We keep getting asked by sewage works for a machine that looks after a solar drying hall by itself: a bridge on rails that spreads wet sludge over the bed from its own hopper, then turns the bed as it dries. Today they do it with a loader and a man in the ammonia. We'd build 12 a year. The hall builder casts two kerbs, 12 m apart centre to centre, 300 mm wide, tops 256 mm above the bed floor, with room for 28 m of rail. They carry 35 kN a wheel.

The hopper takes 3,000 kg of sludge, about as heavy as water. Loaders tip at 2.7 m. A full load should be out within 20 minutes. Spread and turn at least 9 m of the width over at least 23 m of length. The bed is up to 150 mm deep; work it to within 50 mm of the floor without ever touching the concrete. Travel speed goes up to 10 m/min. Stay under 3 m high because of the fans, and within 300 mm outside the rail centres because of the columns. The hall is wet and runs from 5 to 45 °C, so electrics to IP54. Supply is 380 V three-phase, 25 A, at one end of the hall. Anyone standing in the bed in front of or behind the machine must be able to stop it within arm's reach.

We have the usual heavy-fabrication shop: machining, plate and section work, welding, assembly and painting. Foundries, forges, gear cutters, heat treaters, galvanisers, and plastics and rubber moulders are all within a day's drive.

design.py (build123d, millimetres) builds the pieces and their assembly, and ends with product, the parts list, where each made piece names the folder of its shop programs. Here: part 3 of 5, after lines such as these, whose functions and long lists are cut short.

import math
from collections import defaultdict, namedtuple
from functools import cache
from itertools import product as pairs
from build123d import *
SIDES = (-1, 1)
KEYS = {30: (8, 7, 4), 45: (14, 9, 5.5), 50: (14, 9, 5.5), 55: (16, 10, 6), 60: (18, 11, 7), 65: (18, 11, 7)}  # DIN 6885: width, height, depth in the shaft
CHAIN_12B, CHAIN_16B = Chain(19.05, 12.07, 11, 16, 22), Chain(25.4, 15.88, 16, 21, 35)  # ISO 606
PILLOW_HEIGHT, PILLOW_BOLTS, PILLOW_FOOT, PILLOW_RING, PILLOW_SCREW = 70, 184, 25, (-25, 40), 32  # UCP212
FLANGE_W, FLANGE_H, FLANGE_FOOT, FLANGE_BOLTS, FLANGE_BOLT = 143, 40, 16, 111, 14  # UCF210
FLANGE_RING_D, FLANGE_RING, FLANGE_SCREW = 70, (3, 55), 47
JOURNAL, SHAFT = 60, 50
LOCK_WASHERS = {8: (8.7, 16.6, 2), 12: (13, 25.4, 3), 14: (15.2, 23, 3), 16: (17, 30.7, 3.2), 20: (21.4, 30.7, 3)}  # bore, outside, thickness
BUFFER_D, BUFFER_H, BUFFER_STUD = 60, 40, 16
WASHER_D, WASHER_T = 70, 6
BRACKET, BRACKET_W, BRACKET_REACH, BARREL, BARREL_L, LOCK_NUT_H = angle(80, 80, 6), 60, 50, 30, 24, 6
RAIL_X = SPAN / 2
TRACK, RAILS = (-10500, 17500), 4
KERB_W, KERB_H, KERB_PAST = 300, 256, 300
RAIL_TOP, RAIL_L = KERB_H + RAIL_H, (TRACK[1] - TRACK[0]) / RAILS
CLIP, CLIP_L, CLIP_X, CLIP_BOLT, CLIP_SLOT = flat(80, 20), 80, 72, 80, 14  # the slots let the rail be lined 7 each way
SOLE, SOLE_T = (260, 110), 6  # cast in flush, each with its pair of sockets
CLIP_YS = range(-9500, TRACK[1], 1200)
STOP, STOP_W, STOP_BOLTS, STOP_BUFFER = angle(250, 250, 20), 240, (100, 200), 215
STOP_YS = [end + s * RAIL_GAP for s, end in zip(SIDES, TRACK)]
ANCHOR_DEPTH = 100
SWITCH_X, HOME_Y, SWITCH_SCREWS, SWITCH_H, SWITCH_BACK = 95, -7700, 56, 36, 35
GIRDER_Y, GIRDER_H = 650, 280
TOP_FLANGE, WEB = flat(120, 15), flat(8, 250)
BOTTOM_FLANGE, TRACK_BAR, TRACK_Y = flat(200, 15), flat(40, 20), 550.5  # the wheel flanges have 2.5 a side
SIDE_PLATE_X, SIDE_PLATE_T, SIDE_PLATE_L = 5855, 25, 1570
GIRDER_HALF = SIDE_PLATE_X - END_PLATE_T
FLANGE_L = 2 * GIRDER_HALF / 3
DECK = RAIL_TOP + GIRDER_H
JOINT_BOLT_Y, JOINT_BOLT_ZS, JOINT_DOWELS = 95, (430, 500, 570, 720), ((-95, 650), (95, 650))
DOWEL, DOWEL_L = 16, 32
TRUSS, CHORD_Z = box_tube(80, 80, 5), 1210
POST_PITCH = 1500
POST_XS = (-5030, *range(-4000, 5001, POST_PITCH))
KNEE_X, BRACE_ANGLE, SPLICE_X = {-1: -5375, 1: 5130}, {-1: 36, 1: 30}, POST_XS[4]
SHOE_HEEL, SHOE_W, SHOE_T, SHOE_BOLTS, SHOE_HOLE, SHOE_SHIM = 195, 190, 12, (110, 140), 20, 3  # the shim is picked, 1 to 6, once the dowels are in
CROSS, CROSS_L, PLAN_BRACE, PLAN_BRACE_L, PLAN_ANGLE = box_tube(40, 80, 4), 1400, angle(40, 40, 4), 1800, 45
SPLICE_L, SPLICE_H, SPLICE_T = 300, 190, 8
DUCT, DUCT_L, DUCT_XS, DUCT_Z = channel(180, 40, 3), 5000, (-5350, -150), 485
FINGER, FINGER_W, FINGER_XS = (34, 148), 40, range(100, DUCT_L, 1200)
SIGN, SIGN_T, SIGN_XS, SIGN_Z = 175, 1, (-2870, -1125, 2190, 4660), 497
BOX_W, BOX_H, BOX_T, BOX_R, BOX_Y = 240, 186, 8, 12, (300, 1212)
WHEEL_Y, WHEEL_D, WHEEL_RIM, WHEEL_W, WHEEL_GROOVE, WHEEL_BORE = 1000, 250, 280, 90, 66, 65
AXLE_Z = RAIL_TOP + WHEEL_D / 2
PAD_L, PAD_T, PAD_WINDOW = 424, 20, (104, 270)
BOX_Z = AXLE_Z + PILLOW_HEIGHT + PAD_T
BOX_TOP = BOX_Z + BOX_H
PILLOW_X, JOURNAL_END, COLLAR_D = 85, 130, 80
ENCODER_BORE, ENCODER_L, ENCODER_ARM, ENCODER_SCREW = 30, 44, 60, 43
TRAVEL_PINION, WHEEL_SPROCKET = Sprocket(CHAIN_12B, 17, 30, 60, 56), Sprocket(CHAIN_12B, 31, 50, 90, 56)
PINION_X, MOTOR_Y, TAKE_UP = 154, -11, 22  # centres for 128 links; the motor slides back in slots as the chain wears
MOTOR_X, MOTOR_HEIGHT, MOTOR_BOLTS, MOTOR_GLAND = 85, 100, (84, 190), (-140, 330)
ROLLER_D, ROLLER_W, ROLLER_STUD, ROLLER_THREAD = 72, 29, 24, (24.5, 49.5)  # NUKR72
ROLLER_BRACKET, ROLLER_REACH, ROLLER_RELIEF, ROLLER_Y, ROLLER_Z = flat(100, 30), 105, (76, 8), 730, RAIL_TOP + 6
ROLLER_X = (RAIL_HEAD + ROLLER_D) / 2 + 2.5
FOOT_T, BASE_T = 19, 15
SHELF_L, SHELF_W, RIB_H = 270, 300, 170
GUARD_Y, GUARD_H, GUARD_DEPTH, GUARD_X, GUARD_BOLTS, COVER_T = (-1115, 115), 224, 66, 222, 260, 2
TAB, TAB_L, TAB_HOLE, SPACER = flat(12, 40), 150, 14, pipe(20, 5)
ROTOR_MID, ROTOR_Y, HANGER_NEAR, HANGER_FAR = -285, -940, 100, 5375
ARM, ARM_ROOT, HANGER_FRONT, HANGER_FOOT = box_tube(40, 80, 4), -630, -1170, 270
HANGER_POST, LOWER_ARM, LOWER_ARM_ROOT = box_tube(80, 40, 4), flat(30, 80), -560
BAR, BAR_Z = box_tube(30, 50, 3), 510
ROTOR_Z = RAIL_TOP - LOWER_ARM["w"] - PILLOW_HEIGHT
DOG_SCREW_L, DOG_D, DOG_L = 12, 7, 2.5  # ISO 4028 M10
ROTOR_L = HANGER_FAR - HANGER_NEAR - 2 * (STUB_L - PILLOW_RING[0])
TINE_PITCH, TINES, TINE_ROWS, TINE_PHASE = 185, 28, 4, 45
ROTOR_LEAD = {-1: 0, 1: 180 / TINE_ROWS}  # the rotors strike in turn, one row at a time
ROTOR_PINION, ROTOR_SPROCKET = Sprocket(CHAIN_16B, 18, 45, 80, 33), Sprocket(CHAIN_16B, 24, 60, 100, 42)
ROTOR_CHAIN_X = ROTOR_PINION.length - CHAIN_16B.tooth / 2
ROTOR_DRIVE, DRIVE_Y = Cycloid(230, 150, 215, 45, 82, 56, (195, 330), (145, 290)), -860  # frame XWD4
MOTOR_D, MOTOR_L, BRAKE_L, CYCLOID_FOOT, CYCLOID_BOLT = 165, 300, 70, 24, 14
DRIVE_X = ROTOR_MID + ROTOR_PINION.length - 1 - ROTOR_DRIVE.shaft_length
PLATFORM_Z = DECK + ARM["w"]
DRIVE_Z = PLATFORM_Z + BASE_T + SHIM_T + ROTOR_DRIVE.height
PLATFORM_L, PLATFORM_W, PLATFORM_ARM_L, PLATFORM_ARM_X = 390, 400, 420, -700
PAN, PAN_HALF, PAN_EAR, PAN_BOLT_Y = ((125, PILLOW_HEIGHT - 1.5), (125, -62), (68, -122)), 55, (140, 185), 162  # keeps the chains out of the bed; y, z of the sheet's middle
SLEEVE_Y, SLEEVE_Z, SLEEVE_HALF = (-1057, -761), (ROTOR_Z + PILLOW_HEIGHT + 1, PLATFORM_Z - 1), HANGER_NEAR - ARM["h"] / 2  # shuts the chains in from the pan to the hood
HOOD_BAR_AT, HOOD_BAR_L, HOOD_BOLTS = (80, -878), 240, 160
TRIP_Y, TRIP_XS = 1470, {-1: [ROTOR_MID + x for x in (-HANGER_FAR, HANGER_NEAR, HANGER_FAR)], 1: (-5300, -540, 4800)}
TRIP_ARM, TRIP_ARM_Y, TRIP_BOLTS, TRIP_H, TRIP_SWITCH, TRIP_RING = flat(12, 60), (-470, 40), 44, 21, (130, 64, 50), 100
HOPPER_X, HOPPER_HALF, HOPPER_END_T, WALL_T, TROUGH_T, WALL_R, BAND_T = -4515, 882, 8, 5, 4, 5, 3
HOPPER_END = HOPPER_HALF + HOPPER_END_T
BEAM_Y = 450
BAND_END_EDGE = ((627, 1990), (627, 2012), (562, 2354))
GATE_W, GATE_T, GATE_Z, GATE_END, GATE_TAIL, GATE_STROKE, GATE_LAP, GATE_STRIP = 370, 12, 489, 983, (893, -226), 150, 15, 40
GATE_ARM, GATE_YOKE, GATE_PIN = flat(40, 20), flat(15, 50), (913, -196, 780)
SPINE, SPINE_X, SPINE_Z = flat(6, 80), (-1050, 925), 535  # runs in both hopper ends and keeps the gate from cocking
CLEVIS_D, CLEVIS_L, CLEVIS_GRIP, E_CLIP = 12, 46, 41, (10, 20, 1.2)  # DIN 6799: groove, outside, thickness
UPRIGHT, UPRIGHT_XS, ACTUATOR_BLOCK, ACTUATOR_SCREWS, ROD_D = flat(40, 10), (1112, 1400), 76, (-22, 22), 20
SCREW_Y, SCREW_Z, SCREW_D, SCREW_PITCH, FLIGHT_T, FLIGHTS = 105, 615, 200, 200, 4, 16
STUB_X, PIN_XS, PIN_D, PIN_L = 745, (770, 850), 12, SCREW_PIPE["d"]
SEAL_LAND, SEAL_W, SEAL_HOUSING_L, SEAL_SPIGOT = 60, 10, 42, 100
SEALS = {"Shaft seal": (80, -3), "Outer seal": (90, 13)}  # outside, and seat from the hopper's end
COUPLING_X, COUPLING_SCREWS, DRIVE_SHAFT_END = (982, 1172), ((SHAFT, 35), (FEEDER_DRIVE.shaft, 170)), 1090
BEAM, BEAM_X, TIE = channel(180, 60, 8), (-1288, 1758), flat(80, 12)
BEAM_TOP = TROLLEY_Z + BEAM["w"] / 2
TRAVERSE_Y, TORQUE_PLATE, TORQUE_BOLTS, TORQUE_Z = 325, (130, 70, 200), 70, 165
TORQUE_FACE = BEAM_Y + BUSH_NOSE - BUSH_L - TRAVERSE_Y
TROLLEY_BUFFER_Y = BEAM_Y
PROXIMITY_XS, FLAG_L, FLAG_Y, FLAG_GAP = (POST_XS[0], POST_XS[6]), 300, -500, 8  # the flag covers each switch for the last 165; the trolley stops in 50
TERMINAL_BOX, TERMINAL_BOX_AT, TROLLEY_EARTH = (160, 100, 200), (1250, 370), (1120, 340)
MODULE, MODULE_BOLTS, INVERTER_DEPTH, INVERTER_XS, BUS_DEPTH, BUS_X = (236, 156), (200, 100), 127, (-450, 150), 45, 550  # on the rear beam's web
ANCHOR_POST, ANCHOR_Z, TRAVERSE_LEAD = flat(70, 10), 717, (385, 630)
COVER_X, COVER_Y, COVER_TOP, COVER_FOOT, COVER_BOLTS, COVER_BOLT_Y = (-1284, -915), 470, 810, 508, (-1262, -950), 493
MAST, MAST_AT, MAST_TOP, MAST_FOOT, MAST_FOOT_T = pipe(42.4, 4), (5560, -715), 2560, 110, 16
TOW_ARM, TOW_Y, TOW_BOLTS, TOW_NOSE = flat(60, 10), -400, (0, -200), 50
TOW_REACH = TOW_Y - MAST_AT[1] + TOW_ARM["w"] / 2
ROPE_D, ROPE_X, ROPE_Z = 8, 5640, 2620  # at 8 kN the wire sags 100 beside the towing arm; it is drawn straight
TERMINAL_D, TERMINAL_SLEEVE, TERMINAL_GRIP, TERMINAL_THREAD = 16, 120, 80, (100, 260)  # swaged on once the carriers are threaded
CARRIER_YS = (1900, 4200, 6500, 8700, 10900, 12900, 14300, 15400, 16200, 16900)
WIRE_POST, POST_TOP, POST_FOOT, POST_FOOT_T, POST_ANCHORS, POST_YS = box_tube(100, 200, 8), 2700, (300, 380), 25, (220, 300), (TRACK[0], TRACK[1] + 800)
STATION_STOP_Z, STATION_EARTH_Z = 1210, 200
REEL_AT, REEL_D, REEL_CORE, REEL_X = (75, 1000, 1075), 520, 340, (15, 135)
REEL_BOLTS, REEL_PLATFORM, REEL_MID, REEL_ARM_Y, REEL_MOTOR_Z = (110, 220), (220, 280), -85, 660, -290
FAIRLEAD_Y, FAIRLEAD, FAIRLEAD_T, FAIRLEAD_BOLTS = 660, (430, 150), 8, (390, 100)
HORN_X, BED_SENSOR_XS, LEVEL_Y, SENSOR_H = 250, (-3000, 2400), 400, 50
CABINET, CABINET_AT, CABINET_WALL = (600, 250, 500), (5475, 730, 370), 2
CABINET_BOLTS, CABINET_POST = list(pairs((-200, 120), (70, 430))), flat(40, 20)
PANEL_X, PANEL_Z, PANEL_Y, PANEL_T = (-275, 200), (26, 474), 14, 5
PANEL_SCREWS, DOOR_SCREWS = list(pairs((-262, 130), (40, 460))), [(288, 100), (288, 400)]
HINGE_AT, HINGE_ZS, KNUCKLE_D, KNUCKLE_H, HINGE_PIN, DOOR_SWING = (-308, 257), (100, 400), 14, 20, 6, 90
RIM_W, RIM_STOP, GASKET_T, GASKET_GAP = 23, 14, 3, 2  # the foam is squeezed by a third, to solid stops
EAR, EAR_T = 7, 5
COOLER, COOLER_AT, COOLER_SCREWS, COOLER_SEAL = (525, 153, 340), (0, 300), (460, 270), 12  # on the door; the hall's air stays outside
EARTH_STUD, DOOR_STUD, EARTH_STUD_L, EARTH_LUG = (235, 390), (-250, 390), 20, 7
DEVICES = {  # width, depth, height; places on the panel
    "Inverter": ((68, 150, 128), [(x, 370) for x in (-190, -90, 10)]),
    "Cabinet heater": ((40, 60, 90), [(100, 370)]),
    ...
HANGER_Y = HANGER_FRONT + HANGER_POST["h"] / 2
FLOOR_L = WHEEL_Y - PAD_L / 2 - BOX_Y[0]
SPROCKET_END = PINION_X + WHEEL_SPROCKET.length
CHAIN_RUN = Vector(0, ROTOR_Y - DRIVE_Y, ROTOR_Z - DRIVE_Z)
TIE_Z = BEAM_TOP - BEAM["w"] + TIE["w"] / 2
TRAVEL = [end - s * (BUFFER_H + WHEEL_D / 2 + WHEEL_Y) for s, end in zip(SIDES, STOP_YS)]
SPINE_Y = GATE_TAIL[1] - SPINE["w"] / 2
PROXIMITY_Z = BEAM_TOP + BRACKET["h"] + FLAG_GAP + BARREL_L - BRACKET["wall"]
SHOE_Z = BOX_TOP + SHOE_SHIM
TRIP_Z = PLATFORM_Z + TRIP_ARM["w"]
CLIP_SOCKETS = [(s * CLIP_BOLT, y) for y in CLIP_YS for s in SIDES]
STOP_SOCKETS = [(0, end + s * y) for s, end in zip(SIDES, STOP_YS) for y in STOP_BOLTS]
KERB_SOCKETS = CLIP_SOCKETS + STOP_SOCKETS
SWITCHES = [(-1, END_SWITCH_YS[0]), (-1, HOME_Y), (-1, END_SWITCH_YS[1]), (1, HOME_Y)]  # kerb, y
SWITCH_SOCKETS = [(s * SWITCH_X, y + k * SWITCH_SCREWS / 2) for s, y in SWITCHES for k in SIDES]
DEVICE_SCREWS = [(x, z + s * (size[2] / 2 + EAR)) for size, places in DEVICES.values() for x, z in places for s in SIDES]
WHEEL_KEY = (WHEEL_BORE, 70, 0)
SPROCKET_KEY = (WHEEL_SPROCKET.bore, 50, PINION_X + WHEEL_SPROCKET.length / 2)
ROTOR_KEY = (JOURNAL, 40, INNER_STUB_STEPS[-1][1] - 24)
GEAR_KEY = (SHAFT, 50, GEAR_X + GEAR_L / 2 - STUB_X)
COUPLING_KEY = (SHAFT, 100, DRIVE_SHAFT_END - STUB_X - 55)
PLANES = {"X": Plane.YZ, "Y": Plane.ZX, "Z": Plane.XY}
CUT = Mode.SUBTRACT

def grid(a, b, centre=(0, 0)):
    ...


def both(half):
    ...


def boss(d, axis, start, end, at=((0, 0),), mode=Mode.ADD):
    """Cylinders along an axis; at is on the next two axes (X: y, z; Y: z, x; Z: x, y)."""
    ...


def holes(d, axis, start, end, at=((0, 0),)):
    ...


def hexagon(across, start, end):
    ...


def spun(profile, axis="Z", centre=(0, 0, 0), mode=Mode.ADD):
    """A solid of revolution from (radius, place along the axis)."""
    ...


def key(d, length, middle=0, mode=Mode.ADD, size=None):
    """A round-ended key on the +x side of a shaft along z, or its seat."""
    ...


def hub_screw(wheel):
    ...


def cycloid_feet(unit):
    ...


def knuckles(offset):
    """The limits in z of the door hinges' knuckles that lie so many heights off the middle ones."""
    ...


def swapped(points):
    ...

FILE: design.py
# ---------------------------------------------------------------- fasteners

HEADS = {8: (13, 5.3), 12: (18, 7.5), 14: (21, 8.8), 16: (24, 10), 20: (30, 12.5), 24: (36, 15)}
NUTS, NYLON_COLLARS = {12: 10.8, 14: 12.8, 16: 14.8, 24: 12}, {12: (16.8, 14.4), 14: (19.6, 17)}


def make_bolt(d, length):
    with BuildPart() as p:
        hexagon(HEADS[d][0], 0, HEADS[d][1])
        boss(d, "Z", -length, 0)
    return p.part


def make_cap_screw(d, length):
    with BuildPart() as p:
        boss(1.5 * d + 1, "Z", 0, d)
        boss(d, "Z", -length, 0)
        with BuildSketch(Plane.XY.offset(d)):
            RegularPolygon((d - 1) / 2, 6, major_radius=False)
        extrude(amount=-0.55 * d, mode=CUT)
    return p.part


def make_set_screw(d):
    with BuildPart() as p:
        spun([(d / 2 - 0.6, -d), (d / 2, 0.6 - d), (d / 2, 0)])
        with BuildSketch():
            RegularPolygon(d / 4, 6, major_radius=False)
        extrude(amount=-0.4 * d, mode=CUT)
    return p.part


def make_dog_screw():
    with BuildPart() as p:
        spun([(DOG_D / 2, -DOG_SCREW_L), (DOG_D / 2, DOG_L - DOG_SCREW_L), (5, DOG_L - DOG_SCREW_L), (5, 0)])
        with BuildSketch():
            RegularPolygon(2.5, 6, major_radius=False)
        extrude(amount=-4, mode=CUT)
    return p.part


def make_nut(d):
    with BuildPart() as p:
        hexagon(HEADS[d][0], 0, NUTS[d])
        if d in NYLON_COLLARS:
            collar, top = NYLON_COLLARS[d]
            spun([(collar / 2, NUTS[d]), (0.6 * d, top)])
        holes(d, "Z", 0, 2 * d)
    return p.part


def make_lock_washer(d):
    inside, outside, t = LOCK_WASHERS[d]
    with BuildPart() as p:
        boss(outside, "Z", 0, t)
        holes(inside, "Z", 0, t)
    return p.part


def make_dowel():
    with BuildPart() as p:
        boss(DOWEL, "Z", 0, DOWEL_L)
        chamfer(p.edges().filter_by(GeomType.CIRCLE), 1.6)
    return p.part


def make_key(d, length):
    with BuildPart() as p:
        key(d, length)
    return p.part


# ---------------------------------------------------------------- parts list

BLUE, LIGHT_BLUE, GREEN, WHITE, DARK, GREY = "#1b74b0 paint", "#3f8fd0 paint", "#4a947f paint", "#ececec paint", "#35322f paint", "#6b7886 paint"
S235, S355, C45, STAINLESS, HARD_STAINLESS = "mild steel S235", "structural steel S355", "steel C45", "stainless steel 304", "stainless steel 420"


def made(material, finish, *names):
    return {name: {"folder": name.lower().replace(" ", "_"), "material": material, "finish": finish} for name in names}


def bought(what, finish, grams, threads=(), material="steel"):
    return {"bought": what, "finish": finish, "material": material, "grams": grams, **({"threads": list(threads)} if threads else {})}


def tapped(d, axis, start, end, at=((0, 0),), male=False):
    pitch = {4: 0.7, 6: 1, 8: 1.25, 10: 1.5, 12: 1.75, 16: 2, 24: 1.5, 30: 1.5}[d]
    point = lambda u, v, w: list(PLANES[axis].from_local_coords((u, v, w)))
    return [{"male": male, "d": d, "pitch": pitch, "from": point(u, v, start), "to": point(u, v, end)} for u, v in at]


PILLOW = "pillow block bearing UCP212, triple-lip seals"
FLANGED = "flange bearing UCF210, sealed"
PILOTED = "piloted flange bearing UCFC210, sealed"
TRAVEL_MOTOR = "helical bevel gear motor, induction, 380 V 0.75 kW 1400 rpm, gearbox 60:1, 280 N m, brake 10 N m"
ROTOR_MOTOR = "cycloidal gear motor XWD4, induction, 380 V 2.2 kW 1420 rpm, reducer 23:1, 310 N m, brake 16 N m, with encoder"
FEEDER_MOTOR = "cycloidal gear motor XWD5, induction, 380 V 2.2 kW 1420 rpm, reducer 59:1, 790 N m, with encoder"
TRAVERSE_MOTOR = "shaft-mounted gear motor, induction, 380 V 1.1 kW 1400 rpm, gearbox 73:1, 500 N m, brake 10 N m, with encoder"
REEL = "motor cable reel 380 V 0.37 kW, torque motor, gearbox 40:1, brake, encoder and 16 slip rings"
ACTUATOR = "electric linear actuator 24 V 70 W, 2000 N, stroke 150, self-locking, with potentiometer"
ENCODER = "hollow-shaft encoder 24 V, bore 30, 1024 pulses, IP67"
LIMIT = "spring-leaf limit switch 24 V, IP67, two cable entries"
M30 = tapped(BARREL, "Z", 0, -BARREL_L, male=True)
MODULE_TAPS = tapped(8, "Y", 0, -14, swapped(grid(*MODULE_BOLTS)))
BOLTS = ((8, 12), (8, 16), (8, 20), (8, 25), (8, 100), (12, 25), (12, 35), (12, 45), (12, 55), (14, 35), (14, 45), (16, 45), (20, 40))
CAP_SCREWS = ((4, 10), (6, 12))
KEY_SEATS = {f"Key {KEYS[d][0]}x{length}": (d, length) for d, length, _ in (WHEEL_KEY, SPROCKET_KEY, ROTOR_KEY, GEAR_KEY, COUPLING_KEY)}
NUT_NORMS = {12: "ISO7040 M12", 14: "ISO7040 M14", 16: "ISO4032 M16", 24: "ISO4035 M24x1.5"}

PIECES = {
    **made(S355, BLUE, "Top flange", "Girder web", "Bottom flange", "Track bar", "Web splice", "Truss post", "Left top chord", "Right top chord", "Left end brace", "Right end brace", "Roller bracket"),
    **made(S235, BLUE, "Web gusset", "Cross member", "Plan brace", "Girder end plate", "Brace shoe", "Hanger arm", "Hanger post", "Bearing arm", "Platform arm", "Wire arm",
           "Drive platform", "Chain sleeve", "Sleeve front", "Hood bar", "Chain hood", "Hood end", "Reel platform", "Fairlead base", "Cable duct", "Duct finger", "Sensor bracket", "Mast foot", "Cabinet post",
           "Carriage side plate", "Wheel box", "Box doubler", "Box cap", "Box floor", "Bearing pad", "Motor shelf", "Shelf rib", "Carriage tab", "Chain guard", "Guard spacer", "Switch striker",
           "Hopper wall", "Hopper end", "Trough", "Lug doubler", "Lug post", "Lug cap", "Gate guide", "Gate ledge", "Actuator upright",
           "Trolley beam", "Trolley tie", "Feeder base", "Torque plate", "Drive cover", "Cover end", "Cover back", "Seal housing", "Switch flag", "Anchor post"),
    **made(S235, LIGHT_BLUE, "Rim band", "Rim end"),
    **made(S235, WHITE, "Guard bar", "Mast", "Towing arm", "Towing fork", "Festoon post", "Post cap", "Festoon foot"),
    **made(S235, DARK, "Sole plate", "Rail clip", "End stop", "Chain pan", "Pan side"),
    **made(S355, DARK, "Rotor tube", "Outer stub", "Inner stub", "Tine"),
    **made(S235, "zinc steel", "End washer", "Foot shim", "Shoe shim", "Mounting panel"),
    **made("aluminium 5052-H32", WHITE, "Warning plate"),
    **made("alloy steel 42CrMo4", "blackened steel", "Travel wheel", "Trolley wheel", "Trolley axle", "Feeder gear", "Travel sprocket", "Wheel sprocket", "Drive sprocket", "Rotor sprocket"),
    **made(C45, "blackened steel", "Drive axle", "Idler axle"),
    **made(STAINLESS, "stainless steel", "Gate", "Gate arm", "Gate yoke", "Gate spine", "Screw pipe", "Right flight", "Left flight"),
    **made(HARD_STAINLESS, "stainless steel", "Gear shaft", "Tail shaft", "Drive shaft"),
    "Kerb": bought("concrete rail kerb 300 x 256 with cast-in sockets", "#c4c1ba paint", 5270000,
                   tapped(16, "Z", KERB_H - SOLE_T, KERB_H - ANCHOR_DEPTH - 10, CLIP_SOCKETS) + tapped(16, "Z", KERB_H, KERB_H - ANCHOR_DEPTH - 10, STOP_SOCKETS)
                   + tapped(6, "Z", KERB_H, KERB_H - 20, SWITCH_SOCKETS), "concrete"),
    "Rail": bought("light rail 22 kg/m, 7 m", "#77757a paint", 156000),
    "Anchor bolt": bought("anchor stud M16 x 160 with nut and plate washer, hot-dip zinc", DARK, 300, tapped(16, "Z", 0, -ANCHOR_DEPTH - CLIP["h"], male=True)),
    "Buffer": bought("polyurethane crane buffer 60 x 40, stud M12", "black rubber", 160, tapped(12, "Z", 0, -BUFFER_STUD, male=True), "rubber"),
    "Limit switch": bought(LIMIT, "#b4b4ae paint", 280),
    "Switch leaf": {**bought(LIMIT, "stainless steel", 1.5, material="stainless spring steel 301"), "flexible": True},
    "Terminal box": bought("terminal box IP66 with terminals and cable glands", "#c9cbcc paint", 1500),
    "Isolator": bought("enclosed padlockable main switch 380 V 25 A with fuses and type B residual-current breaker, IP65", "#c9cbcc plastic", 2600, material="PC V0"),
    "Operator panel": bought("operator panel 24 V with CAN bus, mode key, start, reset and jog buttons, IP65", "#c9cbcc paint", 3200),
    "Pull wire switch": bought("latching pull-wire emergency stop switch 24 V, two channels, slack-wire monitoring, IP67, two cable entries", "#d8b81c paint", 850,
                               tapped(8, "Z", 0, 14, [(0, y) for y in both(TRIP_BOLTS / 2)]), "aluminium"),
    "Eye bolt": bought("eye bolt DIN 580 M8, stainless", "stainless steel", 55, tapped(8, "Z", 0, -13, male=True), STAINLESS),
    "Festoon rope": bought("festoon wire 8 mm, stainless", "stainless steel", 7000, material=STAINLESS),
    "Rope terminal": bought("swage stud terminal M16 for 8 mm wire, stainless", "stainless steel", 560, tapped(TERMINAL_D, "Z", *TERMINAL_THREAD, male=True), STAINLESS),
    "Festoon carrier": bought("festoon trolley for 8 mm wire, with bumper, 80 saddle and clamp for flat cable", "#c9cbcc plastic", 160, material="PA6"),
    "Festoon clamp": bought("festoon end clamp with 80 saddle and terminal box for flat cable, IP66", "#c9cbcc plastic", 900, tapped(8, "Z", 0, -12, [(0, y) for y in TOW_BOLTS]), "PA6"),
    "Pillow block": bought(PILLOW, DARK, 3900),
    "Pillow bearing ring": bought(PILLOW, "steel", 1000, tapped(10, "X", -40, -JOURNAL / 2, [(0, PILLOW_SCREW)])),
    "Guide roller": bought("stud track roller NUKR72, sealed, M24 x 1.5", "blackened steel", 1020, tapped(ROLLER_STUD, "Z", -ROLLER_THREAD[0], -ROLLER_THREAD[1], male=True)),
    "Flange bearing": bought(FLANGED, BLUE, 1900),
    "Flange bearing ring": bought(FLANGED, "steel", 550, tapped(10, "X", -FLANGE_RING_D / 2, -SHAFT / 2, [(0, FLANGE_SCREW)])),
    "Piloted bearing": bought(PILOTED, BLUE, 2300),
    "Piloted bearing ring": bought(PILOTED, "steel", 550, tapped(10, "X", -FLANGE_RING_D / 2, -SHAFT / 2, [(0, FLANGE_SCREW)])),
    "Travel gearmotor": bought(TRAVEL_MOTOR, "#2f7cc0 paint", 31000),
    "Travel output": bought(TRAVEL_MOTOR, "steel", 1300),
    "Travel chain": bought("roller chain ISO 606 12B-1, 128 links", "blackened steel", 2900),
    "Wheel encoder": bought(ENCODER, "aluminium", 400),
    "Encoder hub": bought(ENCODER, "stainless steel", 150, tapped(8, "X", -23, -ENCODER_BORE / 2, [(0, ENCODER_SCREW)])),
    "Rotor gearmotor": bought(ROTOR_MOTOR, GREEN, 67000),
    "Rotor output": bought(ROTOR_MOTOR, "steel", 3400, tapped(12, "Z", ROTOR_DRIVE.shaft_length, ROTOR_DRIVE.shaft_length - 30)),
    "Rotor chain": bought("roller chain ISO 606 16B-1, 68 links", "blackened steel", 4500),
    "Feeder gearmotor": bought(FEEDER_MOTOR, GREEN, 95000),
    "Feeder output": bought(FEEDER_MOTOR, "steel", 4200),
    "Feeder coupling": bought("elastic pin coupling 1250 N m, keyed bores 50 and 55", GREY, 9000, [t for d, z in COUPLING_SCREWS for t in tapped(10, "Y", 42, d / 2, [(z, 0)])]),
    "Traverse gearmotor": bought(TRAVERSE_MOTOR, GREEN, 38000, tapped(12, "Y", TORQUE_FACE, TORQUE_FACE - 24, [(TORQUE_Z, x) for x in both(TORQUE_BOLTS / 2)])),
    "Traverse output": bought(TRAVERSE_MOTOR, "steel", 2000),
    "Torque bush": bought("steel-sleeved elastic torque-arm bush 12 x 25 x 28", "blackened steel", 50),
    "Gate actuator": bought(ACTUATOR, "#8fb9c6 paint", 2600, tapped(8, "Y", -ACTUATOR_BLOCK / 2, 12 - ACTUATOR_BLOCK / 2, list(pairs(ACTUATOR_SCREWS, UPRIGHT_XS)))),
    "Actuator rod": bought(ACTUATOR, "stainless steel", 500),
    **{name: bought(f"double-lip shaft seal {SEAL_LAND} x {d} x {SEAL_W}, NBR", "black rubber", 45, material="rubber NBR") for name, (d, _) in SEALS.items()},
    "Grease nipple": bought("grease nipple DIN 71412 A M6, stainless", "stainless steel", 3, tapped(6, "Z", 0, -5, male=True), STAINLESS),
    "Spring pin": bought(f"spring pin ISO 8752 {PIN_D} x {PIN_L}, stainless", "stainless steel", 38, material=STAINLESS),
    "Oblong plug": bought("ribbed insert for tube 80 x 40", "#1b74b0 plastic", 30, material="HDPE"),
    "Reel drive": bought(REEL, "#35755f paint", 48000),
    "Reel drum": bought(REEL, GREY, 24000),
    "Fairlead": bought("two-way roller fairlead for 16 mm reeling cable", GREY, 7500),
    "Cable anchor": bought("trumpet cable gland M30 with strain-relief clamp", "stainless steel", 300, M30, STAINLESS),
    "Ultrasonic sensor": bought("ultrasonic distance sensor M30 24 V, M12 plug", "stainless steel", 150, M30),
    "Level sensor": bought("80 GHz radar level sensor M30 24 V, range 50 to 5000, M12 plug", "stainless steel", 150, M30),
    "Trolley inverter": bought("frequency inverter IP66 380 V 2.2 kW 5.6 A, motor driver with CAN bus, encoder input and brake output", GREY, 4100, MODULE_TAPS, "aluminium"),
    "Bus module": bought("CAN bus controller module IP67 24 V, two analogue inputs and a 5 A reversing motor driver", GREY, 1300, MODULE_TAPS, "aluminium"),
    "Proximity switch": bought("inductive proximity switch M30 24 V, range 15, M12 plug", "stainless steel", 140, M30),
    "Stop button": bought("emergency stop button 30 mm, 24 V, two channels, IP67", "red plastic", 90, M30, "PA6"),
    "Warning horn": bought("warning horn 24 V 5 W, M30", "black plastic", 250, M30, "ASA"),
    "Lock nut": bought("lock nut M30 x 1.5, stainless", "stainless steel", 20, tapped(BARREL, "Z", 0, LOCK_NUT_H), STAINLESS),
    "Cabinet": bought("stainless enclosure 600 x 500 x 250 with hinges, cable glands, sealed mounting holes and earth stud", "stainless steel", 16000,
                      tapped(6, "Y", CABINET[1], CABINET[1] - 14, swapped(DOOR_SCREWS)) + tapped(6, "Y", PANEL_Y, CABINET_WALL, swapped(PANEL_SCREWS)), STAINLESS),
    "Cabinet door": bought("stainless enclosure door 600 x 500 with cut-outs and earth stud", "stainless steel", 4700, material=STAINLESS),
    "Hinge pin": bought("enclosure hinge pin 6 x 60, knurled, stainless", "stainless steel", 15, material=STAINLESS),
    "Door gasket": bought("enclosure gasket, closed-cell EPDM foam 3 mm", "black rubber", 25, material="foam"),
    "Cooler gasket": bought("cooling unit gasket, closed-cell EPDM foam 3 mm", "black rubber", 10, material="foam"),

    "Inverter": bought("frequency inverter 380 V 2.2 kW 5.6 A, motor driver with safe torque off", "dark grey plastic", 1200, material="PC V0"),
    "PLC": bought("PLC controller 24 V with CAN bus, counter and analogue inputs", "grey plastic", 450, material="PC V0"),
    "Safety relay": bought("safety relay 24 V, two channels, manual reset", "yellow plastic", 200, material="PC V0"),
    "Power supply": bought("power supply 380 V to 24 V 10 A", "aluminium", 900, material="aluminium"),
    "Relay module": bought("relay module 24 V, six outputs of 6 A", "green plastic", 250, material="PC V0"),
    "Contactor": bought("four-pole contactor 380 V 25 A, coil 24 V", "grey plastic", 500, material="PC V0"),
    "Fuse block": bought("fuse terminals 500 V: 10 A for each inverter, 16 A for the trolley, 2 A each for power supply, cooling unit and heater", "grey plastic", 450, material="PA6 V0"),
    "Cooling unit": bought("closed-circuit enclosure cooling unit 380 V, 300 W of cooling, coated coils, IP54", "stainless steel", 13000, tapped(6, "Y", 0, 12, swapped(grid(*COOLER_SCREWS))), STAINLESS),
    "Cabinet heater": bought("PTC enclosure heater 380 V 30 W with thermostat and thermal fuse", "aluminium", 300, material="aluminium"),
    "Motor breaker": bought("motor circuit breaker 380 V 1.6 A", "grey plastic", 300, material="PC V0"),
    "Mains terminal": bought("covered mains terminal block 500 V 32 A", "grey plastic", 300, material="PA6 V0"),
    "Terminal strip": bought("plug-in terminal strip 500 V 32 A with earth terminals", "grey plastic", 600, material="PA6 V0"),
    **{f"Bolt M{d}x{length}": {"bought": f"ISO4017 M{d}x{length}", "finish": "stainless steel" if d == FLANGE_BOLT else "zinc steel"} for d, length in BOLTS},
    **{f"Screw M{d}x{length}": {"bought": f"ISO4762 M{d}x{length}", "finish": "stainless steel"} for d, length in CAP_SCREWS},
    **{f"Set screw M{d}": {"bought": f"ISO4026 M{d}x{d}"} for d in (8, 10)},
    **{name: {"bought": f"parallel key DIN 6885 A {KEYS[d][0]} x {KEYS[d][1]} x {length}", "finish": "steel", "material": C45} for name, (d, length) in KEY_SEATS.items()},
    **{f"Nut M{d}": {"bought": norm, "finish": "stainless steel"} for d, norm in NUT_NORMS.items()},
    **{f"Lock washer M{d}": {"bought": f"wedge-lock washer pair M{d}, stainless", "finish": "stainless steel", "material": STAINLESS} for d in LOCK_WASHERS},
    "Dowel": {"bought": f"ISO2338 {DOWEL}x{DOWEL_L}"},
    "Clevis pin": bought(f"grooved clevis pin {CLEVIS_D} x {CLEVIS_L}, stainless", "stainless steel", 50, material=STAINLESS),
    "Retaining clip": {"bought": f"DIN6799 {E_CLIP[0]}", "finish": "stainless steel"},
    "Dog screw": bought("dog-point screw ISO 4028 M10 x 12, with thread lock", "blackened steel", 5, tapped(10, "Z", 0, DOG_L - DOG_SCREW_L, male=True)),
}


# ---------------------------------------------------------------- places, joins and order of assembly

X, Y, Z = Vector(1, 0, 0), Vector(0, 1, 0), Vector(0, 0, 1)
HAND, END = {-1: "left", 1: "right"}, {-1: "front", 1: "rear"}
PLACES, BODIES, JOINS = defaultdict(list), defaultdict(list), []


def aim(point, z, x=None):
    """The place that turns a piece's z, and its x, to these directions."""
    return Plane(point, x_dir=x, z_dir=z).location


def facing(side, x, y, z):
    """The place of a piece whose +x looks outward on that side."""
    return Pos(x, y, z) * Rot(0, 0, 90 - 90 * side)


def way_of(place, local):
    return (place * Pos(local)).position - place.position


@cache
def extent(name):
    box = globals()["make_" + name.lower().replace(" ", "_")]().bounding_box()
    return list(pairs(*zip(box.min, box.max)))


@cache
def limits(copy):
    name, _, number = copy.rpartition("-")
    corners = [tuple((PLACES[name][int(number) - 1] * Pos(corner)).position) for corner in extent(name)]
    return [(min(values), max(values)) for values in zip(*corners)]


def meet(a, b):
    """Whether two copies lie against each other along a seam."""
    shared = sorted(min(p[1], q[1]) - max(p[0], q[0]) for p, q in zip(limits(a), limits(b)))
    return shared[0] > -0.5 and shared[1] > 1


class Group:
    """What is built in one place: each call sets copies, notes their joins, and adds a step to the order."""

    def __init__(self, name, body):
        self.name, self.body, self.steps, self.copies = name, body, [], []

    def place(self, name, places, body=None):
        places = places if isinstance(places, list) else [places]
        copies = [f"{name}-{len(PLACES[name]) + k + 1}" for k in range(len(places))]
        PLACES[name] += places
        BODIES[body or self.body] += copies
        self.copies += copies
        return copies

    def step(self, copies, way=Z, travel=300, **words):
        route = words or ({"path": [list(move) for move in way]} if isinstance(way, list) else {"from": list(way), "travel": travel})
        self.steps.append({"put": copies, **(route if self.steps else {})})
        return copies

    def put(self, name, places, way=Z, travel=300, body=None, **words):
        return self.step(self.place(name, places, body), way, travel, **words)

    def join(self, how, name, places, to, way=Z, travel=300, body=None):
        """Sets copies and joins them to those of the pieces named that they lie against."""
        there = [copy for copy in self.copies if copy.rpartition("-")[0] in to]
        copies = self.put(name, places, way, travel, body)
        JOINS.extend([b, a, how] for a in copies for b in there if meet(a, b))
        return copies

    def weld(self, name, places, to, way=Z, travel=300):
        return self.join("weld", name, places, to, way, travel)  # MAG fillet and butt welds; TIG on stainless

    def unit(self, case, case_at, moving, moving_at, body, way=Z, travel=300, on=None):
        return self.step(self.place(case, case_at, on) + self.place(moving, moving_at, body), way, travel)

    def screws(self, name, points, way=Z, travel=100, body=None):
        return self.put(name, [aim(point, way) for point in points], way, travel, body)

    def bolts(self, d, length, points, way=Z, travel=100, body=None):
        """Hexagon bolts, each on a pair of wedge-lock washers."""
        self.screws(f"Lock washer M{d}", points, way, travel, body)
        self.screws(f"Bolt M{d}x{length}", [Vector(point) + way * LOCK_WASHERS[d][2] for point in points], way, travel, body)

    def set_screw(self, d, hub, shaft, z, local=Y, body=None):
        """Set with thread lock, as are the studs of buffers and eye bolts and the nuts of rollers."""
        way = way_of(hub, local)
        self.screws(f"Set screw M{d}", [(hub * Pos(local * (shaft / 2 + d) + Z * z)).position], way, 40, body)

    def key(self, shaft, seat, body=None):
        self.put(f"Key {KEYS[seat[0]][0]}x{seat[1]}", shaft * Pos(0, 0, seat[2]), way_of(shaft, X), 30, body)

    def end_washer(self, place, body):
        outward = way_of(place, Z)
        self.put("End washer", place, outward, body=body)
        self.bolts(12, 25, [place.position + outward * WASHER_T], outward, body=body)

    def pillow_block(self, at, outward, floating=False):
        place = aim(at, outward, Z)
        self.unit("Pillow block", place, "Pillow bearing ring", place, self.body, outward, on="bridge")
        if floating:  # run down into the slot, then backed off until the stub slides
            self.screws("Dog screw", [(place * Pos(DOG_L - JOURNAL / 2 - DOG_SCREW_L, 0, PILLOW_SCREW)).position], -Z, 40)
        else:
            self.set_screw(10, place, JOURNAL, PILLOW_SCREW, -X)

    def pillow_bolts(self, *centres):
        feet = [at + Vector(0, y, PILLOW_HEIGHT - PILLOW_FOOT) for at in centres for y in both(PILLOW_BOLTS / 2)]
        self.bolts(16, 45, feet, -Z)

    def flange_bearing(self, place, body):
        outward = way_of(place, Z)
        self.unit("Flange bearing", place, "Flange bearing ring", place, body, outward)
        corners = [(place * Pos(x, y)).position for x, y in grid(FLANGE_BOLTS, FLANGE_BOLTS)]
        self.screws(f"Bolt M{FLANGE_BOLT}x45", [at + outward * FLANGE_FOOT for at in corners], outward)
        self.put(f"Nut M{FLANGE_BOLT}", [aim(at - outward * BEAM["wall"], -outward) for at in corners], [outward * -25, Z * -300])

    def fitting(self, name, bracket, nut_from=None):
        """An M30 fitting through a bracket, with its lock nut."""
        up, hole = way_of(bracket, Z), bracket * Pos(0, BRACKET_REACH, 0)
        self.put(name, hole * Pos(0, 0, BRACKET["wall"]), up, 120)
        self.put("Lock nut", hole * Pos(0, 0, -LOCK_NUT_H), [up * -30, *nut_from] if nut_from else -up, 60)

    def festoon_clamp(self, place):
        self.put("Festoon clamp", place, X)
        self.bolts(8, 20, [(place * Pos(0, y, TOW_ARM["h"])).position for y in TOW_BOLTS])

    def take(self, group, way=Z, travel=600):
        self.steps.append({"group": group.name, "steps": group.steps})
        self.step(["@" + group.name], way, travel)


FLANGE_EDGE = GIRDER_Y + TOP_FLANGE["w"] / 2
BED_BRACKETS = [Pos(x, FLANGE_EDGE, DECK - BRACKET["h"]) for x in BED_SENSOR_XS]
HORN_BRACKET = Pos(HORN_X, GIRDER_Y + TRUSS["w"] / 2, CHORD_Z - TRUSS["h"] / 2)
FAIRLEAD_AT = Vector(REEL_AT[0] + sum(REEL_X) / 2, FAIRLEAD_Y, PLATFORM_Z + BASE_T)
ANCHOR_AT = Vector(HOPPER_X + TERMINAL_BOX_AT[0], BEAM_Y, ANCHOR_Z)
STOP_BRACKETS = {s: Pos(s * RAIL_X, BOX_Y[1] + BOX_T, BOX_TOP - BRACKET["h"] + 15) for s in SIDES}
FRONT_STOP = Pos(RAIL_X, -BOX_Y[1] - BOX_T, BOX_TOP - BRACKET["h"] + 15) * Rot(0, 0, 180)  # covers the corner beyond the front pull wire
PROXIMITY_BRACKETS = {s: Pos(x, TRUSS["w"] / 2 - GIRDER_Y, PROXIMITY_Z) for s, x in zip(SIDES, PROXIMITY_XS)}
PULL_SWITCHES = {e: Vector(xs[-1], e * TRIP_Y, TRIP_Z) for e, xs in TRIP_XS.items()}
LEVEL_SEAT = Pos(HOPPER_X + HOPPER_END, LEVEL_Y, BAND_END_EDGE[-1][1] - BRACKET["wall"]) * Rot(0, 0, 90)
BRIDGE_EARTH = Vector(CABINET_AT) + Vector(CABINET_BOLTS[-1][0], -CABINET_POST["h"], EARTH_STUD[1])
STATION_AT = Vector(ROPE_X, POST_YS[1] + WIRE_POST["h"], 0)
STATION_BRACKET = aim(STATION_AT + Vector(-WIRE_POST["w"] / 2, -BRACKET_W, STATION_STOP_Z), Y, -Z)
DOOR_LOCKS, UNSCREWED = ("lower door screw", "upper door screw"), 13 * 360
FESTOON_END = POST_YS[1] - TOW_REACH
PARKED_PITCH = (FESTOON_END - TOW_Y - TRAVEL[1]) / (len(CARRIER_YS) + 1)
CARRIER_SHARES = [(TOW_Y + TRAVEL[1] + k * PARKED_PITCH - y) / TRAVEL[1] for k, y in enumerate(CARRIER_YS, 1)]


def lay_track():
    g = Group("site", "track")
    rails = both(RAIL_X)
    g.put("Kerb", [Pos(x, 0, 0) for x in rails])
    g.put("Sole plate", [Pos(x, y, KERB_H) for x in rails for y in CLIP_YS])
    for k in range(RAILS):
        g.weld("Rail", [Pos(x, TRACK[1] - k * RAIL_L, KERB_H) for x in rails], ["Rail"])
    for k in (0, 1):  # each rail is fast to its middle sole plate, and grows toward both ends
        JOINS.append([f"Sole plate-{k * len(CLIP_YS) + len(CLIP_YS) // 2 + 1}", f"Rail-{RAILS - 1 + k}", "weld"])
    g.put("Rail clip", [Pos(x + s * CLIP_X, y, KERB_H + CLIP["h"] / 2) * Rot(0, 0, -90 * s) for x in rails for y in CLIP_YS for s in SIDES])
    g.put("End stop", [facing(s, x, end, KERB_H) for x in rails for s, end in zip(SIDES, STOP_YS)])
    g.screws("Anchor bolt", [(rail + x, y, KERB_H + CLIP["h"]) for rail in rails for x, y in KERB_SOCKETS], Z, 400)
    for s, end in zip(SIDES, STOP_YS):
        g.screws("Buffer", [(x, end, KERB_H + STOP_BUFFER) for x in rails], Y * -s)
    for s, y in SWITCHES:
        switch = facing(s, s * (RAIL_X + SWITCH_X), y, KERB_H)
        g.unit("Limit switch", switch, "Switch leaf", switch, "track")
    g.screws("Screw M6x12", [(x + math.copysign(RAIL_X, x), y, KERB_H + EAR_T) for x, y in SWITCH_SOCKETS])
    return g


def weld_bridge():
    g = Group("bridge", "bridge")
    girders, flange, web_z = both(GIRDER_Y), BOTTOM_FLANGE["h"], RAIL_TOP + GIRDER_H / 2
    g.put("Cross member", [Pos(x, 0, RAIL_TOP - CROSS["w"] / 2) for x in POST_XS[:-1]])
    halves, thirds = both(GIRDER_HALF / 2), (-FLANGE_L, 0, FLANGE_L)  # welded from 6 m stock, the butts of flanges and web staggered
    for name, xs, y, z, to in (("Bottom flange", thirds, FLANGE_EDGE - BOTTOM_FLANGE["w"] / 2, RAIL_TOP + flange / 2, "Cross member"),
                               ("Girder web", halves, GIRDER_Y, web_z, "Bottom flange"), ("Top flange", thirds, GIRDER_Y, DECK - flange / 2, "Girder web")):
        for x in xs:
            g.weld(name, [Pos(x, s * y, z) for s in SIDES], [to, name])
    for s in SIDES:
        g.weld("Web splice", Pos(0, s * (GIRDER_Y - (WEB["w"] + SPLICE_T) / 2), web_z), ["Girder web"], [Y * -200 * s, Z * 400])
    g.weld("Web gusset", Pos(POST_XS[1], -GIRDER_Y - WEB["w"] / 2, DECK - flange), ["Girder web", "Top flange"], -Y)
    braces = [Pos(POST_XS[k] + POST_PITCH / 2, 0, RAIL_TOP) * Rot(180, 0, PLAN_ANGLE * (-1) ** k) for k in (1, 2, 4, 5)]
    for (copy, place), end in pairs(zip(g.put("Plan brace", braces, -Z), braces), both(PLAN_BRACE_L / 2)):
        x, y, _ = (place * Pos(end, 0, 0)).position
        JOINS.append([f"Bottom flange-{2 * round(x / FLANGE_L) + 3 + (y > 0)}", copy, "weld"])
    for s in SIDES:
        g.weld("Girder end plate", [facing(s, s * GIRDER_HALF, y, RAIL_TOP) for y in girders], ["Bottom flange", "Girder web", "Top flange"], X * s)
    g.weld("Brace shoe", [facing(s, s * RAIL_X, y, SHOE_Z) for s in SIDES for y in girders], ["Girder end plate"])
    g.weld("Truss post", [Pos(x, y, DECK) for y in girders for x in POST_XS], ["Top flange"])
    hangers = [ROTOR_MID + s * x for s in SIDES for x in (HANGER_NEAR, HANGER_FAR)]
    arm_z = DECK + ARM["w"] / 2
    g.weld("Hanger arm", [Pos(x, HANGER_Y, arm_z) for x in hangers], ["Top flange"])
    g.weld("Bearing arm", [Pos(x, ROTOR_Y, RAIL_TOP - LOWER_ARM["w"] / 2) for x in hangers], ["Bottom flange"], -Z)
    g.weld("Hanger post", [Pos(x, HANGER_Y, arm_z) for x in hangers], ["Hanger arm", "Bearing arm"], -Y)
    g.weld("Guard bar", [Pos(ROTOR_MID + x, HANGER_Y, BAR_Z) for x in both((HANGER_NEAR + HANGER_FAR) / 2)], ["Hanger post"], -Y)
    g.weld("Chain sleeve", Pos(ROTOR_MID, 0, 0), ["Hanger arm", "Bearing arm"], -Y, 600)
    g.weld("Sleeve front", Pos(ROTOR_MID, 0, 0), ["Chain sleeve"], -Y, 600)
    reel_x = REEL_AT[0] + REEL_MID
    platform_arms = [(PLATFORM_ARM_X, ARM_ROOT - PLATFORM_ARM_L), *[(reel_x + x, REEL_ARM_Y) for x in both(REEL_BOLTS[0] / 2 + 5)], *[(x, REEL_ARM_Y) for x in TRIP_XS[1]]]
    g.weld("Platform arm", [Pos(x, y, arm_z) for x, y in platform_arms], ["Top flange"])
    g.weld("Wire arm", [facing(e, x, e * TRIP_Y, TRIP_Z - TRIP_ARM["w"] / 2) for e in SIDES for x in TRIP_XS[e]], ["Hanger arm", "Platform arm"])
    g.weld("Drive platform", Pos(DRIVE_X, DRIVE_Y, PLATFORM_Z), ["Platform arm", "Hanger arm"])
    g.weld("Hood bar", Pos(ROTOR_MID + HOOD_BAR_AT[0], HOOD_BAR_AT[1], PLATFORM_Z + TAB["w"] / 2), ["Hanger arm"])
    g.weld("Reel platform", Pos(reel_x, REEL_AT[1], PLATFORM_Z), ["Platform arm"])
    g.weld("Fairlead base", Pos(FAIRLEAD_AT), ["Platform arm"])
    g.weld("Mast foot", Pos(*MAST_AT, DECK), ["Top flange"])
    for s in SIDES:
        chord = f"{HAND[s].title()} top chord"
        g.weld(chord, [facing(s, SPLICE_X, y, CHORD_Z) for y in girders], ["Truss post", "Left top chord"])
        g.weld(f"{HAND[s].title()} end brace", [facing(s, KNEE_X[s], y, CHORD_Z) * Rot(0, BRACE_ANGLE[s], 0) for y in girders], [chord, "Brace shoe"], (X * s + Z).normalized(), 600)
    g.weld("Mast", Pos(*MAST_AT, DECK + MAST_FOOT_T), ["Mast foot"], -Y)
    g.weld("Towing arm", Pos(MAST_AT[0], TOW_Y, MAST_TOP + TOW_ARM["h"] / 2), ["Mast"])
    g.weld("Towing fork", Pos(ROPE_X, TOW_Y + TOW_NOSE, ROPE_Z), ["Towing arm"], Y)
    g.weld("Cable duct", [aim((x, GIRDER_Y + WEB["w"] / 2, DUCT_Z), Y, X) for x in DUCT_XS], ["Girder web"], Y, 600)
    lip = Vector(0, GIRDER_Y + WEB["w"] / 2 + DUCT["h"], DUCT_Z - DUCT["w"] / 2 + DUCT["wall"])
    g.weld("Duct finger", [Pos(lip + X * (start + x)) for start in DUCT_XS for x in FINGER_XS], ["Cable duct"], Y, 600)
    g.weld("Sensor bracket", [*BED_BRACKETS, HORN_BRACKET], ["Top flange", "Left top chord"], Y, 600)
    g.weld("Cabinet post", [Pos(CABINET_AT) * Pos(x, -CABINET_POST["h"] / 2, 0) for x, _ in CABINET_BOLTS[::2]], ["Top flange", "Bottom flange"], Y, 600)
    g.weld("Sensor bracket", list(PROXIMITY_BRACKETS.values()), ["Truss post"], [Y * 200, Z * 900])
    for x, s in pairs(halves, SIDES):  # lined to gauge within 1 and welded last, when the bridge has moved all it will
        g.weld("Track bar", Pos(x, s * TRACK_Y, RAIL_TOP + flange + TRACK_BAR["h"] / 2), ["Bottom flange", "Track bar"], [Z * 30, Y * -200 * s, Z * 1000])
    g.join("glue", "Warning plate", [Pos(x, -GIRDER_Y - WEB["w"] / 2, SIGN_Z) for x in SIGN_XS], ["Girder web"], [Y * -200, Z * 900])
    for e in SIDES:
        mouths = [(x, e * CROSS_L / 2, RAIL_TOP - CROSS["w"] / 2) for x in POST_XS[:-1]] + [(x, y + PLATFORM_ARM_L * (e > 0), arm_z) for x, y in platform_arms]
        mouths += [(x, ARM_ROOT, arm_z) for x in hangers if e > 0]
        g.join("press", "Oblong plug", [aim(at, Y * -e, Z) for at in mouths], ["Cross member", "Platform arm", "Hanger arm"], Y * e, 2300)
    return g


def wheel_set(s, e):
    g = Group(f"{HAND[s]} {END[e]} wheel set", f"{HAND[s]} {END[e]} wheel")
    centre, out = Vector(s * RAIL_X, e * WHEEL_Y, AXLE_Z), X * s
    axle = aim(centre, out, -Y)
    g.put("Drive axle" if e < 0 else "Idler axle", axle)
    g.key(axle, WHEEL_KEY)
    g.join("press", "Travel wheel", axle, ["Drive axle", "Idler axle"], out)
    for k in SIDES:
        g.pillow_block(centre + X * k * PILLOW_X, X * k)
    if e < 0:
        hub = aim(centre + out * SPROCKET_END, -out, -Y)
        g.key(axle, SPROCKET_KEY)
        g.put("Wheel sprocket", hub, out)
        g.set_screw(10, hub, WHEEL_SPROCKET.bore, hub_screw(WHEEL_SPROCKET))
    return g


def chain_guard(s):
    g = Group(f"{HAND[s]} chain guard", "bridge")
    middle = sum(GUARD_Y) / 2
    g.put("Chain guard", facing(s, s * (RAIL_X + GUARD_X), middle, AXLE_Z))
    g.weld("Guard spacer", [aim((s * (RAIL_X + GUARD_X - COVER_T), middle + y, AXLE_Z), X * -s) for y in both(GUARD_BOLTS / 2)], ["Chain guard"], X * -s)
    return g


def carriage(s):
    g = Group(f"{HAND[s]} carriage", "bridge")
    x, out, shelf_z = s * RAIL_X, X * s, AXLE_Z - MOTOR_HEIGHT
    guard_ys = [sum(GUARD_Y) / 2 + y for y in both(GUARD_BOLTS / 2)]
    g.put("Carriage side plate", facing(s, s * SIDE_PLATE_X, 0, RAIL_TOP))
    g.weld("Wheel box", [facing(e, x, e * sum(BOX_Y) / 2, BOX_Z) for e in SIDES], ["Carriage side plate"], out)
    g.weld("Box doubler", [Pos(x, y, BOX_TOP - BOX_T) for y in both(GIRDER_Y)], ["Wheel box"], -Z)
    g.weld("Box cap", [Pos(x, e * y, BOX_Z) for e in SIDES for y in (BOX_Y[0] - BOX_T / 2, BOX_Y[1] + BOX_T / 2)], ["Wheel box"])
    g.weld("Bearing pad", [Pos(x, y, BOX_Z - PAD_T) for y in both(WHEEL_Y)], ["Wheel box"], -Z)
    g.weld("Box floor", [Pos(x, y, BOX_Z) for y in both(BOX_Y[0] + FLOOR_L / 2)], ["Wheel box", "Bearing pad", "Carriage side plate"], -Z)
    g.weld("Motor shelf", facing(s, x - s * BOX_W / 2, 0, shelf_z), ["Carriage side plate"], out)
    g.weld("Shelf rib", [facing(s, x - s * BOX_W / 2, y, shelf_z) for y in both(SHELF_W / 2 - 14)], ["Carriage side plate", "Motor shelf"], out)
    g.weld("Switch striker", facing(s, x, 0, shelf_z - BASE_T), ["Motor shelf"], -Z)
    tab_x = x + s * (BOX_W + TAB["w"]) / 2
    g.weld("Carriage tab", [*[Pos(tab_x, y, AXLE_Z) for y in guard_ys], Pos(tab_x, WHEEL_Y, AXLE_Z + ENCODER_ARM)], ["Wheel box"], out)
    stop_brackets = [STOP_BRACKETS[s], *[FRONT_STOP] * (s > 0)]
    g.weld("Sensor bracket", stop_brackets, ["Box cap"], Z, 400)
    if s < 0:  # one rail guides the bridge
        studs = [Vector(x + u, y, ROLLER_Z) for u, y in grid(2 * ROLLER_X, 2 * ROLLER_Y)]
        g.weld("Roller bracket", [facing(s, x, y, ROLLER_Z + ROLLER_BRACKET["h"] / 2) for y in both(ROLLER_Y)], ["Carriage side plate"], -Z)
        g.screws("Guide roller", studs, -Z)
        g.screws(f"Nut M{ROLLER_STUD}", [at + Z * ROLLER_BRACKET["h"] for at in studs])
    for e in SIDES:
        g.take(wheel_set(s, e), -Z)
        g.pillow_bolts(*[Vector(x + k, e * WHEEL_Y, AXLE_Z) for k in both(PILLOW_X)])
    encoder = aim((x + s * JOURNAL_END, WHEEL_Y, AXLE_Z), out, Z)
    g.unit("Wheel encoder", encoder, "Encoder hub", encoder, f"{HAND[s]} rear wheel", out)
    g.set_screw(8, encoder, ENCODER_BORE, ENCODER_SCREW, -X, f"{HAND[s]} rear wheel")
    g.bolts(8, 16, [(encoder * Pos(ENCODER_ARM, 0, 7)).position], out)
    drive, output = Vector(x + s * MOTOR_X, MOTOR_Y, AXLE_Z), f"{HAND[s]} travel output"
    g.unit("Travel gearmotor", facing(s, *drive), "Travel output", aim(drive, out, -Y), output, out)
    feet = grid(*MOTOR_BOLTS, (drive.X, drive.Y))
    g.bolts(12, 55, [(u, v, shelf_z - BASE_T) for u, v in feet], -Z)
    g.screws("Nut M12", [(u, v, shelf_z + FOOT_T) for u, v in feet])
    pinion = aim((x + s * SPROCKET_END, MOTOR_Y, AXLE_Z), -out, -Y)
    g.put("Travel sprocket", pinion, out, body=output)
    g.set_screw(10, pinion, TRAVEL_PINION.bore, hub_screw(TRAVEL_PINION), body=output)
    g.put("Travel chain", pinion * Pos(0, 0, TRAVEL_PINION.length - CHAIN_12B.tooth / 2), in_place="wound")
    g.take(chain_guard(s), out)
    g.bolts(8, 100, [(x + s * GUARD_X, y, AXLE_Z) for y in guard_ys], out, 150)
    g.screws("Buffer", [(s * SIDE_PLATE_X, y, TIE_Z) for y in both(TROLLEY_BUFFER_Y)], -out)
    for bracket in stop_brackets:
        g.fitting("Stop button", bracket)
    if s < 0:
        g.join("glue", "Warning plate", Pos(x, -BOX_Y[1] - BOX_T, BOX_Z + BOX_H / 2), ["Box cap"], -Y)
    return g


def rotor(s):
    g = Group(f"{HAND[s]} rotor", f"{HAND[s]} rotor")
    middle, chainwise = Vector(ROTOR_MID + s * (HANGER_NEAR + HANGER_FAR) / 2, ROTOR_Y, ROTOR_Z), CHAIN_RUN.normalized()
    inner = aim(middle - X * s * ROTOR_L / 2, X * -s, chainwise)
    g.put("Rotor tube", aim(middle, X, chainwise))
    g.weld("Outer stub", aim(middle + X * s * ROTOR_L / 2, X * s, -Z), ["Rotor tube"], X * s)
    g.weld("Inner stub", inner, ["Rotor tube"], X * -s)
    for row in range(TINE_ROWS):
        radial = Y.rotate(Axis.X, TINE_PHASE + ROTOR_LEAD[s] + row * 360 / TINE_ROWS)
        first = middle - X * TINE_PITCH * ((TINES - 0.5) / 2 - row % 2 / 2)
        g.weld("Tine", [aim(first + X * k * TINE_PITCH, X, radial) for k in range(TINES)], ["Rotor tube"], radial)  # the toes of these welds are peened
    g.pillow_block((ROTOR_MID + s * HANGER_FAR, ROTOR_Y, ROTOR_Z), X * s, floating=True)
    g.pillow_block((ROTOR_MID + s * HANGER_NEAR, ROTOR_Y, ROTOR_Z), X * -s)
    g.key(inner, ROTOR_KEY)
    hub = aim((ROTOR_MID + s * (ROTOR_CHAIN_X + ROTOR_SPROCKET.length - CHAIN_16B.tooth / 2), ROTOR_Y, ROTOR_Z), X * -s, chainwise)
    g.put("Rotor sprocket", hub, X * -s)
    g.set_screw(10, hub, JOURNAL, hub_screw(ROTOR_SPROCKET))
    return g


def chain_pan():
    g = Group("chain pan", "bridge")
    g.put("Chain pan", Pos(ROTOR_MID, ROTOR_Y, ROTOR_Z))
    for s in SIDES:
        g.weld("Pan side", Pos(ROTOR_MID + s * (PAN_HALF + BAND_T / 2), ROTOR_Y, ROTOR_Z), ["Chain pan"], X * s)
    return g


def chain_hood():
    g = Group("chain hood", "bridge")
    g.put("Chain hood", Pos(ROTOR_MID, 0, 0))
    for e, y in zip(SIDES, SLEEVE_Y):
        g.weld("Hood end", Pos(ROTOR_MID, y, 0), ["Chain hood"], Y * e)
    return g


def on_cabinet(points, y):
    return [Vector(CABINET_AT) + Vector(x, y, z) for x, z in points]


def cabinet_door():
    g = Group("cabinet door", "door")
    inside, outside = CABINET[1], CABINET[1] + CABINET_WALL
    g.put("Cabinet door", Pos(CABINET_AT) * Pos(0, inside, 0))
    for piece in ("Cooler gasket", "Cooling unit"):
        g.put(piece, Pos(*on_cabinet([COOLER_AT], outside)), Y)
    g.screws("Screw M6x12", on_cabinet(grid(*COOLER_SCREWS, COOLER_AT), inside), -Y)
    return g


def cabinet(g):
    origin, on = Vector(CABINET_AT), on_cabinet
    g.bolts(8, 12, [BRIDGE_EARTH], -Y, 60)
    g.put("Cabinet", Pos(origin), Y, 600)
    g.bolts(8, 16, on(CABINET_BOLTS, CABINET_WALL), Y, 300)
    g.put("Mounting panel", Pos(origin + Y * PANEL_Y), Y)
    g.screws("Screw M6x12", on(PANEL_SCREWS, PANEL_Y + PANEL_T), Y, 300)
    for name, (_, places) in DEVICES.items():
        g.put(name, [Pos(at) for at in on(places, PANEL_Y + PANEL_T)], Y)
    g.screws("Screw M4x10", on(DEVICE_SCREWS, PANEL_Y + PANEL_T + EAR_T), Y, 300)
    g.join("glue", "Door gasket", Pos(origin + Y * (CABINET[1] - GASKET_GAP)), ["Cabinet"], Y)
    g.take(cabinet_door(), Y, 300)
    g.join("press", "Hinge pin", [Pos(origin + Vector(*HINGE_AT, top)) for _, top in knuckles(1)], ["Cabinet"], Z, 100)
    for body, at in zip(DOOR_LOCKS, on(DOOR_SCREWS, CABINET[1] + CABINET_WALL)):
        g.screws("Screw M6x12", [at], Y, body=body)


def fit_bridge():
    g = weld_bridge()
    for s in SIDES:
        g.take(carriage(s), X * s)
        dowels = [aim((s * GIRDER_HALF, girder + y, z), X * s) for girder in both(GIRDER_Y) for y, z in JOINT_DOWELS]
        g.join("press", "Dowel", dowels, ["Girder end plate"], X * -s, 60)
        g.bolts(20, 40, [(s * GIRDER_HALF, girder + y, z) for girder in both(GIRDER_Y) for y in both(JOINT_BOLT_Y) for z in JOINT_BOLT_ZS], X * -s)
        g.put("Shoe shim", [Pos(s * RAIL_X, y, BOX_TOP) for y in both(GIRDER_Y)], X * s)
        g.bolts(16, 45, [(x, y, SHOE_Z + SHOE_T) for girder in both(GIRDER_Y) for x, y in grid(*SHOE_BOLTS, (s * RAIL_X, girder))])
    for s in SIDES:
        g.take(rotor(s), -Z)
        g.pillow_bolts(*[Vector(ROTOR_MID + s * x, ROTOR_Y, ROTOR_Z) for x in (HANGER_NEAR, HANGER_FAR)])
    g.take(chain_pan(), -Z)
    g.bolts(8, 20, [(x, y, ROTOR_Z + PILLOW_HEIGHT - BAND_T) for x, y in grid(2 * HANGER_NEAR, 2 * PAN_BOLT_Y, (ROTOR_MID, ROTOR_Y))], -Z)
    drive, chainwise = Vector(DRIVE_X, DRIVE_Y, DRIVE_Z), CHAIN_RUN.normalized()
    on_shaft = lambda x: Vector(ROTOR_MID + x, DRIVE_Y, DRIVE_Z)
    g.put("Foot shim", [facing(e, DRIVE_X - ROTOR_DRIVE.base[0] / 2, DRIVE_Y + y, PLATFORM_Z + BASE_T) for e, (_, y) in zip(SIDES, cycloid_feet(ROTOR_DRIVE))])
    g.unit("Rotor gearmotor", Pos(drive), "Rotor output", aim(drive, X, chainwise), "rotor output", Z, 700)
    g.bolts(CYCLOID_BOLT, 45, [drive + Vector(x, y, CYCLOID_FOOT - ROTOR_DRIVE.height) for x, y in cycloid_feet(ROTOR_DRIVE)])
    for s in SIDES:
        g.put("Drive sprocket", aim(on_shaft(0), X * s, chainwise), X, body="rotor output")
    g.end_washer(aim(on_shaft(ROTOR_PINION.length), X), "rotor output")
    g.put("Rotor chain", [aim(on_shaft(x), X, chainwise) for x in both(ROTOR_CHAIN_X)], in_place="wound")
    g.take(chain_hood())
    g.bolts(8, 12, [(ROTOR_MID + HOOD_BAR_AT[0], HOOD_BAR_AT[1] + y, PLATFORM_Z + TAB["w"] + COVER_T) for y in both(HOOD_BOLTS / 2)])
    g.put("Fairlead", Pos(FAIRLEAD_AT), Y, 600)
    g.bolts(8, 20, [FAIRLEAD_AT + Vector(x, y, FAIRLEAD_T) for x, y in grid(*FAIRLEAD_BOLTS)])
    g.unit("Reel drive", Pos(REEL_AT), "Reel drum", Pos(REEL_AT), "reel drum", Y, 600)
    g.bolts(12, 35, [(x, y, PLATFORM_Z + BASE_T + FOOT_T) for x, y in grid(*REEL_BOLTS, (REEL_AT[0] + REEL_MID, REEL_AT[1]))])
    for bracket in BED_BRACKETS:
        g.fitting("Ultrasonic sensor", bracket)
    g.fitting("Warning horn", HORN_BRACKET)
    for bracket in PROXIMITY_BRACKETS.values():
        g.fitting("Proximity switch", bracket, [Y * 200, Z * 900])
    g.put("Eye bolt", [Pos(x, e * TRIP_Y, TRIP_Z) for e in SIDES for x in TRIP_XS[e][:-1]])
    g.put("Pull wire switch", [Pos(at) for at in PULL_SWITCHES.values()])
    g.bolts(8, 25, [at + Vector(0, y, -TRIP_ARM["w"]) for at in PULL_SWITCHES.values() for y in both(TRIP_BOLTS / 2)], -Z)
    g.festoon_clamp(Pos(MAST_AT[0], TOW_Y, MAST_TOP))
    cabinet(g)
    return g


def on_hopper(x=0, y=0, z=0):
    return Vector(HOPPER_X + x, y, z)


def on_screw(e, s, x):
    """A place on a feed screw's axis that looks out of one end of the hopper, its y upward."""
    return aim(on_hopper(s * x, e * SCREW_Y, SCREW_Z), X * s, Y * s)


def feed_screw(e):
    """The two screws are of opposite hand and turn against each other; the sense of the motor picks the outlet."""
    g = Group(f"{END[e]} feed screw", f"{END[e]} feed screw")
    g.put("Screw pipe", Pos(on_hopper(0, e * SCREW_Y, SCREW_Z)))
    for odd in (0, 1):
        places = [aim(on_hopper((k - FLIGHTS / 2) * SCREW_PITCH / 2, e * SCREW_Y, SCREW_Z), X, Y * (-1) ** k) for k in range(odd, FLIGHTS, 2)]
        g.weld(f"{HAND[e].title()} flight", places, ["Screw pipe"], way_of(places[0], Y * e))  # the butt welds from flight to flight aren't listed
    return g


def slide_gate():
    g = Group("slide gate", "gate")
    g.put("Gate", Pos(on_hopper(z=GATE_Z)))
    g.weld("Gate arm", Pos(on_hopper(*GATE_PIN) - Y * (ROD_D + GATE_ARM["h"]) / 2), ["Gate"])
    g.weld("Gate yoke", Pos(on_hopper(GATE_END - GATE_YOKE["h"] / 2, 0, GATE_Z + GATE_T + GATE_YOKE["w"] / 2)), ["Gate", "Gate arm"])
    g.weld("Gate spine", Pos(on_hopper(0, SPINE_Y, SPINE_Z)), ["Gate", "Gate arm"], -Y)
    return g


def drive_cover():
    g = Group("drive cover", "hopper")
    g.put("Drive cover", Pos(on_hopper(z=BEAM_TOP)))
    g.weld("Cover end", Pos(on_hopper(COVER_X[0], 0, BEAM_TOP)), ["Drive cover"], -X)
    g.weld("Cover back", Pos(on_hopper(COVER_X[1], 0, BEAM_TOP)), ["Drive cover"], X)
    return g
